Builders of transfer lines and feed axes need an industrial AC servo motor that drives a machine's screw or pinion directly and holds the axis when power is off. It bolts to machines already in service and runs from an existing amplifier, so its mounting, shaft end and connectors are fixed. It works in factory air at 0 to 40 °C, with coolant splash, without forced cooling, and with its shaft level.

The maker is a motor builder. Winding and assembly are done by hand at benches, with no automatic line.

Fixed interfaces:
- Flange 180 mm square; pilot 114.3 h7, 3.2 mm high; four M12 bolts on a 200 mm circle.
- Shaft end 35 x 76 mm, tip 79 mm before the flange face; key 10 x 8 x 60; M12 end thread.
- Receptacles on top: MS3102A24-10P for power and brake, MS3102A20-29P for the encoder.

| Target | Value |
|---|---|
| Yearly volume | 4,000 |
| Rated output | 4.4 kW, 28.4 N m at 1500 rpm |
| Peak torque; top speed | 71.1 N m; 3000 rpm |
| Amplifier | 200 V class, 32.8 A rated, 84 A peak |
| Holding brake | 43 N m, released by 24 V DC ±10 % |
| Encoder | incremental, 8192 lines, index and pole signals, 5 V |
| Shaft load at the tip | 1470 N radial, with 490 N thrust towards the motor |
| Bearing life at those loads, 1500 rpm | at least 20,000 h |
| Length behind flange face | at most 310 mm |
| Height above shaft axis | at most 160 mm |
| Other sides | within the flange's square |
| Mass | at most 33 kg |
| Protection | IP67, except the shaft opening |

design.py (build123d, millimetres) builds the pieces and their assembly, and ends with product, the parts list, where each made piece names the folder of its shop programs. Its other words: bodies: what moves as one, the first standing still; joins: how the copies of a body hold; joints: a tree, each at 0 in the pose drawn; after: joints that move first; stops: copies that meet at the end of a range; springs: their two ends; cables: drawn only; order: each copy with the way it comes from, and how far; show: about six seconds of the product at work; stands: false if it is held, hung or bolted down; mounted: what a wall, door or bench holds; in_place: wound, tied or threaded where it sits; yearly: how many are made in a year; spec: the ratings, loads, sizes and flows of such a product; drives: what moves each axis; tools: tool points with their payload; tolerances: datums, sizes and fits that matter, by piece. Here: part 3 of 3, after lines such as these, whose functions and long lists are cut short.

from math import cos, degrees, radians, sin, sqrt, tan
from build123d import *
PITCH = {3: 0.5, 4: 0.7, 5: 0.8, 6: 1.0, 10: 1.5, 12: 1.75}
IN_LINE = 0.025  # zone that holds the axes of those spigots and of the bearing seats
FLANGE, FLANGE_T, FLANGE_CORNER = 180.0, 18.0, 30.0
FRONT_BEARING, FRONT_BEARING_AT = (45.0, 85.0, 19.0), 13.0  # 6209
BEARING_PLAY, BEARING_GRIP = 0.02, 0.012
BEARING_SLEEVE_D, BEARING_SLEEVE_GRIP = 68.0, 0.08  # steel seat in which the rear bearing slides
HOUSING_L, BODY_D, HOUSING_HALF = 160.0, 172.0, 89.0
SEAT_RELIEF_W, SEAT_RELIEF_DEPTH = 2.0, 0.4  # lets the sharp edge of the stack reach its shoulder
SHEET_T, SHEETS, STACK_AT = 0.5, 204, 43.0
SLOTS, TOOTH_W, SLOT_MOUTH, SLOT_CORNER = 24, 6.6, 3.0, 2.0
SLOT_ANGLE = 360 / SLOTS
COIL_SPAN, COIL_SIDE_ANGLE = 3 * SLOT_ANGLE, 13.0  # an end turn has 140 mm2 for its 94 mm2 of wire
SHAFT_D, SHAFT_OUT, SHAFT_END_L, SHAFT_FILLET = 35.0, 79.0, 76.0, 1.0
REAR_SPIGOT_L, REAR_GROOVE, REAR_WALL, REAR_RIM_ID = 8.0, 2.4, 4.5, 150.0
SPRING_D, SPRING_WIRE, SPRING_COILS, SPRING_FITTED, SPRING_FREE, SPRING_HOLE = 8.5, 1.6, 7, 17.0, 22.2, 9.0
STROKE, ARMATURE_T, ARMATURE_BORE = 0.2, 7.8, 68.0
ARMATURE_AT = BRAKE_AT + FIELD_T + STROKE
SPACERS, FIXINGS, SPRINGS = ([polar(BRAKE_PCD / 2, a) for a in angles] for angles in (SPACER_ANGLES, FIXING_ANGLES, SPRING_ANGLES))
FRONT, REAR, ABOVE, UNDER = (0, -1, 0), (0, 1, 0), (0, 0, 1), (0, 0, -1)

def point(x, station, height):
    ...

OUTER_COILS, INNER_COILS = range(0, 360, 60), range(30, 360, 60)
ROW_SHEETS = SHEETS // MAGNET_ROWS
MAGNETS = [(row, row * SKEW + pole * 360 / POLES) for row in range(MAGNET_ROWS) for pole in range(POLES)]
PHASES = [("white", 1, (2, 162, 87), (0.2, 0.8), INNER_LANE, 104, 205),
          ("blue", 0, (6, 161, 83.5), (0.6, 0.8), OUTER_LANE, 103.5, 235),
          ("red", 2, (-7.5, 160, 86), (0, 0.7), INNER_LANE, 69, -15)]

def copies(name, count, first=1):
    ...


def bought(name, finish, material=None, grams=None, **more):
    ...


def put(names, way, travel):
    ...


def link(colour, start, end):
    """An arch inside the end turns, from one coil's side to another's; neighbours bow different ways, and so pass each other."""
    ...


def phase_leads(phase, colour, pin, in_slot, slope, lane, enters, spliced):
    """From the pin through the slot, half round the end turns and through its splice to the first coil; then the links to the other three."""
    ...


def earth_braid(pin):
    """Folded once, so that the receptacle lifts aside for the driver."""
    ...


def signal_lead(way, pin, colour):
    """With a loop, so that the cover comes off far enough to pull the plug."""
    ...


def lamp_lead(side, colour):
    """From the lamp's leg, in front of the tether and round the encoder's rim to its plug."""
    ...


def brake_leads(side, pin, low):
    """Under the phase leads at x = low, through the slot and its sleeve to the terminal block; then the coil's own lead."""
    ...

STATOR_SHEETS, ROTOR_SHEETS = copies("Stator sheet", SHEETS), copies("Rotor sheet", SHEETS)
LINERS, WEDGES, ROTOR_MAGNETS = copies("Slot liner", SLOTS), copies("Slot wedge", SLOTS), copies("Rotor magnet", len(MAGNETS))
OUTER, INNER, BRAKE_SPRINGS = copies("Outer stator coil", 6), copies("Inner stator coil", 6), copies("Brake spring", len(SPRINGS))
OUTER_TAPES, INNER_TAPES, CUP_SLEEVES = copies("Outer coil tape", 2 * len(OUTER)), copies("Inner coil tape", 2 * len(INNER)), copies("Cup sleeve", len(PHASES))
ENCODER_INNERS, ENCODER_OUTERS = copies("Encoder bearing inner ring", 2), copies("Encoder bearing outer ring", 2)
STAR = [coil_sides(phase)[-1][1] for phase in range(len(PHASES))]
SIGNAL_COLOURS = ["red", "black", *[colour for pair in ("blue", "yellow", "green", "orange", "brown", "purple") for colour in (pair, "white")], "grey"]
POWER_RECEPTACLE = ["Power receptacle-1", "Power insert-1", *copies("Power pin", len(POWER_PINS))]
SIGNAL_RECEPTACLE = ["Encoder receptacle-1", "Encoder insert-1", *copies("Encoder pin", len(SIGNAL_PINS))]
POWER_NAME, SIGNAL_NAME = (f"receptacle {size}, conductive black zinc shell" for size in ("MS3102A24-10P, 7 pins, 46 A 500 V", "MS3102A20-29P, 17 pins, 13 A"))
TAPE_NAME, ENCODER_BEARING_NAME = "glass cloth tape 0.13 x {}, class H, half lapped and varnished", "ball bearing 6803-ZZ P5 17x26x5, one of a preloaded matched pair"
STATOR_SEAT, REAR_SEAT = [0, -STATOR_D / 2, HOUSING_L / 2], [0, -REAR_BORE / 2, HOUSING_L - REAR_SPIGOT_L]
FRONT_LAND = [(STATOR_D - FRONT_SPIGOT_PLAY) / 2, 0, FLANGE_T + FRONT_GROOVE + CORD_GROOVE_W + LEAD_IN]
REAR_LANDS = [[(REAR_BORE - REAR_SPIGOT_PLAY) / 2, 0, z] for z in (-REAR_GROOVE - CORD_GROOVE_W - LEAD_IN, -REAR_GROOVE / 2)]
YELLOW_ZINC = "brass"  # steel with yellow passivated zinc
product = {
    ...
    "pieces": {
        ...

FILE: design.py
        "Inner coil tape": bought(TAPE_NAME.format(15), "#efe6c8 plastic", "glass epoxy", 1.8),
        "Phase splice": bought("crimp butt splice 5.5 mm2 in PTFE shrink sleeve, 600 V 50 A", "white plastic", "copper", 1.2),
        "Cup sleeve": bought("heat-shrink sleeve 600 V, cut to length", "black rubber", "silicone", 0.05),
        "Rotor rivet": bought("RIVET 5x112", "steel", "steel"),
        "Rotor magnet": bought("NdFeB arc magnet N38SH 34 x 30 x 3.5, nickel plated", "nickel", "neodymium", 26),
        "Magnet wrap": bought("resin-bonded glass banding tape 0.25, two layers", "#d8cf9a plastic", "glass epoxy", 28),
        "Key": bought("parallel key JIS B 1301 10x8x60, one end round", "steel", "steel", 37),  # its long edges are broken
        "Hub key": bought("parallel key DIN 6885 A 8x7x18", "steel", "steel", 7),
        "Front bearing inner ring": bought("ball bearing 6209-2RS C3 45x85x19", "steel", "steel", 130),
        "Front bearing outer ring": bought("ball bearing 6209-2RS C3 45x85x19", "steel", "steel", 290),
        "Rear bearing inner ring": bought("ball bearing 6206-2RS C3 30x62x16", "steel", "steel", 60),
        "Rear bearing outer ring": bought("ball bearing 6206-2RS C3 30x62x16", "steel", "steel", 140),
        "Encoder bearing inner ring": bought(ENCODER_BEARING_NAME, "steel", "steel", 3),
        "Encoder bearing outer ring": bought(ENCODER_BEARING_NAME, "steel", "steel", 5),
        "Bearing circlip": bought("circlip DIN 471 45x1.75", "blackened steel", "spring steel", 7.5, flexible=True),
        "Hub circlip": bought("circlip DIN 471 25x1.2", "blackened steel", "spring steel", 1.9, flexible=True),
        "Wave washer": bought("wave spring washer for a 62 mm bearing, free height 4.5, 300 N", "blackened steel", "spring steel", 6.3, flexible=True),  # drawn nearly as fitted
        "Brake coil": bought("enamelled copper wire 0.45 mm, 760 turns potted in epoxy, brake coil 24 V 22 W", "copper", "copper", 375),
        "Brake terminal block": bought("terminal block, 2 poles, 250 V 6 A", "white plastic", "PA6", 4),
        "Shaft seal": bought("radial shaft seal 20x30x5 NBR", "black rubber", "rubber NBR", 3),
        "Encoder lamp": bought("encoder LED 850 nm, point source with collimating lens, 5 mm, legs cropped", "clear", "epoxy", 0.3),
        "Code disc": bought("glass code disc 56 x 16 x 1.1, 8192 lines, index and U, V, W tracks for 8 poles", "clear", "glass", 6),
        "Encoder sensor": bought("photodiode array with reticle, 12 channels, 5 V", "black plastic", "epoxy", 0.3),
        "Signal header": bought("JST PH header and plug, 15 ways", "white plastic", "PA6", 0.8),
        "Signal plug": bought("JST PH header and plug, 15 ways", "white plastic", "PA6", 0.8),
        "Lamp header": bought("JST PH header and plug, 2 ways", "white plastic", "PA6", 0.2),
        "Lamp plug": bought("JST PH header and plug, 2 ways", "white plastic", "PA6", 0.2),
        "Power receptacle": bought(POWER_NAME, "#232324 paint", "aluminium", 26),
        "Power insert": bought(POWER_NAME, "black plastic", "phenolic", 17),
        "Power pin": bought(POWER_NAME, "nickel", "brass", 2.7),
        "Power gasket": bought("receptacle gasket MS52000, shell 24, NBR", "black rubber", "rubber NBR", 1.2),
        "Encoder receptacle": bought(SIGNAL_NAME, "#232324 paint", "aluminium", 19),
        "Encoder insert": bought(SIGNAL_NAME, "black plastic", "phenolic", 12),
        "Encoder pin": bought(SIGNAL_NAME, "nickel", "brass", 0.5),
        "Encoder gasket": bought("receptacle gasket MS52000, shell 20, NBR", "black rubber", "rubber NBR", 1),
        "Earth terminal": bought("ring terminal M4 for flat braid 6 mm2", "nickel", "copper", 2),
        "Earth washer": bought("serrated lock washer DIN 6798 A 4.3", "zinc steel", "spring steel", 0.15),  # drawn without its teeth
        "Lead sleeve": bought("silicone sleeve, bore 2.2, wall 1, cut to length", "white rubber", "silicone", 0.1),
        "Board pin": bought("ISO2338 2.5x6", "steel"),
        "Large O-ring": bought("O-ring 156 x 2 NBR 70, stretched 2 % as fitted", "black rubber", "rubber NBR", 1.9),
        "Small O-ring": bought("O-ring 154 x 2 NBR 70, stretched 2 % as fitted", "black rubber", "rubber NBR", 1.9),
        # every screw but the earth screw and the riser's four is set with threadlocker, which also seals the retainer's four
        "Flange screw": bought("ISO4762 M10x30", "blackened steel"),
        "Rear screw": bought("ISO4762 M10x60", "blackened steel"),
        "Retainer screw": bought("ISO4762 M5x35", "blackened steel"),
        "Brake screw": bought("ISO4762 M6x30", "blackened steel"),
        "End plate screw": bought("ISO7380 M6x30", "blackened steel"),
        "Brake cover screw": bought("ISO4762 M4x35", "blackened steel"),
        "Encoder cover screw": bought("ISO4762 M4x12", "blackened steel"),
        "Sealing washer": bought("bonded seal 4.5x9x1, steel ring with NBR lip", "blackened steel", "steel", 0.3),  # drawn without its lip
        "Small sealing washer": bought("bonded seal 3.6x7.5x1, steel ring with NBR lip", "zinc steel", "steel", 0.2),  # drawn without its lip
        "Washer": bought("ISO7089 M3", YELLOW_ZINC, "steel"),
        "Riser screw": bought("pan head screw JIS B 1111 M3x40", YELLOW_ZINC, "steel", 2.2, threads=[{"male": True, "d": 3, "pitch": PITCH[3], "from": [0, 0, 0], "to": [0, 0, -40]}]),
        "Lid screw": bought("ISO7045 M3x8", YELLOW_ZINC, "steel"),
        "Receptacle screw": bought("ISO7045 M3x12", YELLOW_ZINC, "steel"),
        "Frame screw": bought("ISO7045 M3x8", YELLOW_ZINC, "steel"),
        "Tether screw": bought("ISO7045 M3x5", YELLOW_ZINC, "steel"),
        "Terminal screw": bought("ISO7045 M3x10", YELLOW_ZINC, "steel"),
        "Earth screw": bought("ISO7045 M4x8", YELLOW_ZINC, "steel"),
        "Board screw": bought("ISO7045 M3x8", YELLOW_ZINC, "steel"),
        "Taper screw": bought("ISO4762 M4x12", "blackened steel"),
    },

    "bodies": {
        "frame": ["Housing-1"],
        # the friction disc also floats along its hub, within the armature's stroke
        "rotor": ["Shaft-1", "Key-1", *ROTOR_SHEETS, *copies("Balance ring", 2), *copies("Rotor rivet", 3), *ROTOR_MAGNETS, "Magnet wrap-1", "Front bearing inner ring-1",
                  "Rear bearing inner ring-1", "Bearing circlip-1", "Brake hub-1", "Hub key-1", "Hub circlip-1", "Friction disc-1", "Encoder hub-1",
                  "Taper screw-1", *ENCODER_INNERS, "Code disc-1"],
        "armature": ["Brake armature-1"],
    },
    "joins": [
        # the stator stack is seamed in its four notches and shrunk into the housing; one varnish bonds liners, wedges, coils and tapes to all its sheets
        *[[a, b, "weld"] for a, b in zip(STATOR_SHEETS, STATOR_SHEETS[1:])],
        *[[piece, "Housing-1", "press"] for piece in [*STATOR_SHEETS[round(SEAT_RELIEF_W / SHEET_T):], "Lead bush-1"]],
        *[[piece, "Rear bracket-1", "press"] for piece in ["Bearing sleeve-1", *copies("Lead sleeve", 2)]],
        *[[tape, (OUTER + INNER)[k // 2], "glue"] for k, tape in enumerate(OUTER_TAPES + INNER_TAPES)],
        *[[name, f"Power pin-{pin + 1}", "press"] for name, (_, pin, *_) in zip(CUP_SLEEVES, PHASES)],
        *[[liner_name, STATOR_SHEETS[0], "glue"] for liner_name in LINERS],
        *[[name, pieces[int((angle + side * COIL_SPAN / 2) // SLOT_ANGLE) % SLOTS], "glue"]
          for name, angle in zip(OUTER + INNER, [*OUTER_COILS, *INNER_COILS]) for side in (1, -1) for pieces in (LINERS, WEDGES)],
        *[[piece, "Shaft-1", "press"] for piece in [*ROTOR_SHEETS, *copies("Balance ring", 2), "Front bearing inner ring-1", "Rear bearing inner ring-1", "Key-1"]],
        # each magnet is glued to all the sheets of its row
        *[[name, ROTOR_SHEETS[row * ROW_SHEETS + ROW_SHEETS // 2], "glue"] for name, (row, _) in zip(ROTOR_MAGNETS, MAGNETS)],
        *[["Magnet wrap-1", name, "glue"] for name in ROTOR_MAGNETS],
        ["Bearing circlip-1", "Shaft-1", "snap"], ["Hub circlip-1", "Shaft-1", "snap"],
        ["Brake coil-1", "Brake field body-1", "glue"], ["Shaft seal-1", "Brake cover-1", "press"],
        *[[name, "Encoder hub-1", "press"] for name in ENCODER_INNERS], *[[name, "Encoder frame-1", "glue"] for name in ENCODER_OUTERS],
        *[[name, "Encoder frame-1", "press"] for name in copies("Board pin", 2)],
        ["Code disc-1", "Encoder hub-1", "glue"], ["Encoder lamp-1", "Encoder frame-1", "glue"], ["Rating label-1", "Housing-1", "glue"],
        *[[piece, "Encoder board-1", "solder"] for piece in ("Encoder sensor-1", "Signal header-1", "Lamp header-1")],
    ],
    "joints": [
        {"name": "shaft", "type": "hinge", "on": "frame", "moves": "rotor", "at": point(0, 0, 0), "axis": FRONT, "after": {"brake": STROKE}},
        # the brake coil pulls the armature off, and the springs push it on
        {"name": "brake", "type": "slide", "on": "frame", "moves": "armature", "at": point(0, ARMATURE_AT, 0), "axis": FRONT, "range": [0, STROKE]},
    ],
    "stops": [{"joint": "brake", "at": 0, "between": ["Brake armature-1", "Friction disc-1"]},
              {"joint": "brake", "at": STROKE, "between": ["Brake armature-1", "Brake field body-1"]}],
    "springs": [{"copy": name, "from": ["frame", point(-x, ARMATURE_AT - SPRING_FITTED, y)], "to": ["armature", point(-x, ARMATURE_AT, y)]}
                for name, (x, y) in zip(BRAKE_SPRINGS, SPRINGS)],
    "drives": [{"joint": "shaft", "by": [OUTER[0], ROTOR_MAGNETS[0]], "rated": 28.4, "peak": 71.1, "speed": 18000, "brake": True}],  # all coils and magnets work
    "tools": [{"on": "Shaft-1", "at": point(0, -SHAFT_OUT, 0), "payload_kg": 150}],
    # Supply, all from the amplifier in its cabinet, which holds the fuses and the overload guard, and whose stop circuit opens the contactor and drops the brake:
    # phases U, V, W  200 V class, 32.8 A rated, 84 A peak: power receptacle, three 5.5 mm2 leads, crimped splices, four coils a phase in series, star point
    # earth           power receptacle, sleeved flat braid 6 mm2, ring terminal and serrated washer on a bare seat of the housing;
    #                 brackets and riser by bare faces, the receptacle's conductive shell by its screws
    # brake           24 V DC, 0.9 A: power receptacle, two 0.5 mm2 leads with double class H insulation for 600 V, terminal block, coil
    # encoder         5 V DC, 0.2 A: encoder receptacle, fifteen leads (5 V, 0 V, RS-422 pairs for A, B, index, U, V and W, frame), board; two leads on to the lamp
    # The power receptacle comes with its leads on. They go down the slot and are spliced at the open rear end, so none lies slack in the riser.
    "cables": [
        *[cable for phase, words in enumerate(PHASES) for cable in phase_leads(phase, *words)],
        *[link("yellow", start, end) for start, end in zip(STAR, STAR[1:])],
        earth_braid(4), *brake_leads(1, 6, -2), *brake_leads(-1, 3, -4),
        *[signal_lead(way, pin, colour) for way, (pin, colour) in enumerate(zip((3, 2, 4, 12, 1, 13, 11, 0, 16, 14, 10, 15, 7, 9, 8), SIGNAL_COLOURS))],
        lamp_lead(1, "red"), lamp_lead(-1, "black"),
    ],
    "order": [
        {"group": "stator", "steps": [
            {"put": STATOR_SHEETS[:1]}, *[put(sheet, FRONT, 5) for sheet in STATOR_SHEETS[1:]], put(LINERS, FRONT, 110),
            # the coils are wound aside and drawn into the slots
            {"put": OUTER, "in_place": "wound"}, {"put": INNER, "in_place": "wound"}, put(WEDGES, FRONT, 135),
            {"put": OUTER_TAPES, "in_place": "wound"}, {"put": INNER_TAPES, "in_place": "wound"}]},
        {"group": "rotor", "steps": [
            # the core is stacked on its rivets, which line up the ribs and set the skew, and is pressed on as one
            {"group": "core", "steps": [{"put": ["Balance ring-1"]}, *[put(sheet, REAR, 5) for sheet in ROTOR_SHEETS], put("Balance ring-2", REAR, 10),
                                        put(copies("Rotor rivet", 3), REAR, 120)]},
            {"put": ["Shaft-1"]}, put("@core", REAR, 215),
            *[put(name, [-cos(radians(a)), 0, sin(radians(a))], 10) for name, (_, a) in zip(ROTOR_MAGNETS, MAGNETS)],
            {"put": ["Magnet wrap-1"], "in_place": "wound"}, put("Inner plate-1", FRONT, 120),
            put(["Front bearing inner ring-1", "Front bearing outer ring-1"], FRONT, 115), put("Bearing circlip-1", FRONT, 95),
            put(["Rear bearing inner ring-1", "Rear bearing outer ring-1"], REAR, 90),
            {"group": "front", "steps": [{"put": ["Front bracket-1"]}, put("Large O-ring-1", REAR, 15)]}, put("@front", FRONT, 115),
            put("Shim-1", FRONT, 95), put("Retainer-1", FRONT, 95), put(copies("Retainer screw", 4), FRONT, 45)]},
        {"put": ["Housing-1"]}, put("@stator", FRONT, 155), put("Lead bush-1", ABOVE, 15),
        put("@rotor", FRONT, 230), put(copies("Flange screw", 4), FRONT, 45),
        put("Earth washer-1", ABOVE, 10), put("Earth terminal-1", ABOVE, 10), put("Earth screw-1", ABOVE, 20), put("Riser gasket-1", ABOVE, 15), put("Riser-1", ABOVE, 15),
        {"group": "power", "steps": [{"put": POWER_RECEPTACLE}, put(CUP_SLEEVES, UNDER, 10)]},
        put("Power gasket-1", ABOVE, 5), put("@power", ABOVE, 15), put(copies("Washer", 4), ABOVE, 25), put(copies("Riser screw", 4), ABOVE, 65),
        put(copies("Phase splice", len(PHASES)), REAR, 20), put("Wave washer-1", REAR, 75),
        {"group": "rear", "steps": [{"put": ["Rear bracket-1"]}, put("Bearing sleeve-1", FRONT, 25), put("Small O-ring-1", FRONT, 20), put(copies("Lead sleeve", 2), FRONT, 10)]},
        put("@rear", REAR, 90), put(copies("Rear screw", 4), REAR, 65),
        put("Hub key-1", UNDER, 10), put("Brake hub-1", REAR, 50), put("Hub circlip-1", REAR, 35),
        # the brake is built up in place, so that the disc is still loose when it finds the hub
        {"group": "magnet", "steps": [{"put": ["Brake field body-1"]}, put("Brake coil-1", REAR, 20), put("Brake terminal block-1", ABOVE, 10), put("Terminal screw-1", ABOVE, 15)]},
        put("@magnet", REAR, 70), put(copies("Brake screw", 3), REAR, 50), put(BRAKE_SPRINGS, REAR, 35), put(copies("Brake spacer", 3), REAR, 20),
        put("Brake armature-1", REAR, 45), put("Friction disc-1", REAR, 40), put("Brake end plate-1", REAR, 30), put(copies("End plate screw", 3), REAR, 35),
        {"group": "cover", "steps": [{"put": ["Brake cover-1"]}, put("Large O-ring-2", FRONT, 10), put("Shaft seal-1", REAR, 10)]}, put("@cover", REAR, 40),
        put(copies("Sealing washer", 4), REAR, 10), put(copies("Brake cover screw", 4), REAR, 35),
        {"group": "encoder", "steps": [
            {"group": "spindle", "steps": [{"put": ["Encoder hub-1"]}, *[put(list(rings), FRONT, 15) for rings in zip(ENCODER_INNERS[::-1], ENCODER_OUTERS[::-1])]]},
            # the two plugs come with their leads
            {"group": "board", "steps": [{"put": ["Encoder board-1"]}, put("Encoder sensor-1", FRONT, 5), put(["Signal header-1", "Signal plug-1"], REAR, 10),
                                         put(["Lamp header-1", "Lamp plug-1"], REAR, 10)]},
            {"put": ["Encoder frame-1"]}, put(copies("Board pin", 2), REAR, 10), put("Encoder lamp-1", FRONT, 15), put("@spindle", REAR, 25), put("Code disc-1", REAR, 10),
            put("@board", REAR, 15), put(copies("Board screw", 4), REAR, 15), put("Encoder tether-1", FRONT, 10), put(copies("Tether screw", 2), FRONT, 10)]},
        # direct current through two phases lines the rotor up; the hub is turned to the edge of U at any angle, and drawn on to its taper
        put("@encoder", REAR, 25), put("Taper screw-1", REAR, 30), put(copies("Washer", 2, 9), REAR, 30), put(copies("Frame screw", 2), REAR, 40),
        {"group": "cap", "steps": [{"put": ["Encoder cover-1"]}, put("Encoder gasket-1", ABOVE, 5), put(SIGNAL_RECEPTACLE, ABOVE, 15),
                                   put(copies("Small sealing washer", 4), ABOVE, 25), put(copies("Receptacle screw", 4), ABOVE, 35)]},
        put("Cover gasket-1", REAR, 35), put("@cap", REAR, 35), put(copies("Sealing washer", 4, 5), REAR, 50), put(copies("Encoder cover screw", 4), REAR, 60),
        put("Lid gasket-1", ABOVE, 5), put("Lid-1", ABOVE, 5), put(copies("Washer", 4, 5), ABOVE, 5), put(copies("Lid screw", 4), ABOVE, 15),
        put("Key-1", UNDER, 10), put("Rating label-1", ABOVE, 5),
    ],
    "show": [{"move": {"brake": STROKE}, "seconds": 0.4}, {"move": {"shaft": 180}, "seconds": 1.2}, {"move": {"shaft": -90}, "seconds": 1.2},
             {"move": {"shaft": 1080}, "seconds": 2.8}, {"move": {"brake": 0}, "seconds": 0.4}],
    # the chain from the front bearing through the housing to the rear bearing keeps the flange square to the shaft and the air gap even
    "tolerances": {
        "Housing": {"general": "ISO 2768-mK", "datums": [[0, -BODY_D / 2, 0], STATOR_SEAT],
                    "features": [{"at": STATOR_SEAT, "size": "JS7"}, {"at": REAR_SEAT, "size": "JS7", "position": IN_LINE}]},
        "Front bracket": {"general": "ISO 2768-mK", "datums": [[0, -BODY_D / 2, FLANGE_T], FRONT_LAND],
                          "features": [{"at": FRONT_LAND, "size": "js6"},
                                       {"at": [(FRONT_BEARING[1] + BEARING_PLAY) / 2, 0, FRONT_BEARING_AT], "position": IN_LINE}]},
        "Rear bracket": {"general": "ISO 2768-mK", "datums": [[0, -BODY_D / 2, 0], REAR_LANDS[0]],
                         "features": [*[{"at": land, "size": "js6"} for land in REAR_LANDS], {"at": [BEARING_SLEEVE_D / 2, 0, -REAR_SPIGOT_L], "position": IN_LINE}]},
    },
    "stands": False,
    "mounted": ["Front bracket-1"],
    "spec": {"grams": 29000,
             "size": [FLANGE, 355, 232], "mates": [["Front bracket-1", "PCD 200"], ["Shaft-1", "M12"]], "volts": 200, "watts": 4400,
             "ip": 67,  # apart from the shaft's opening, as for all such motors without the optional oil seal
             "loads": [{"on": "Shaft-1", "newtons": 1470, "way": UNDER, "at": point(0, -SHAFT_OUT, 0)},
                       {"on": "Shaft-1", "newtons": 490, "way": REAR, "at": point(0, -SHAFT_OUT, 0)}, {"joint": "shaft", "newton_metres": 71.1}]},
}
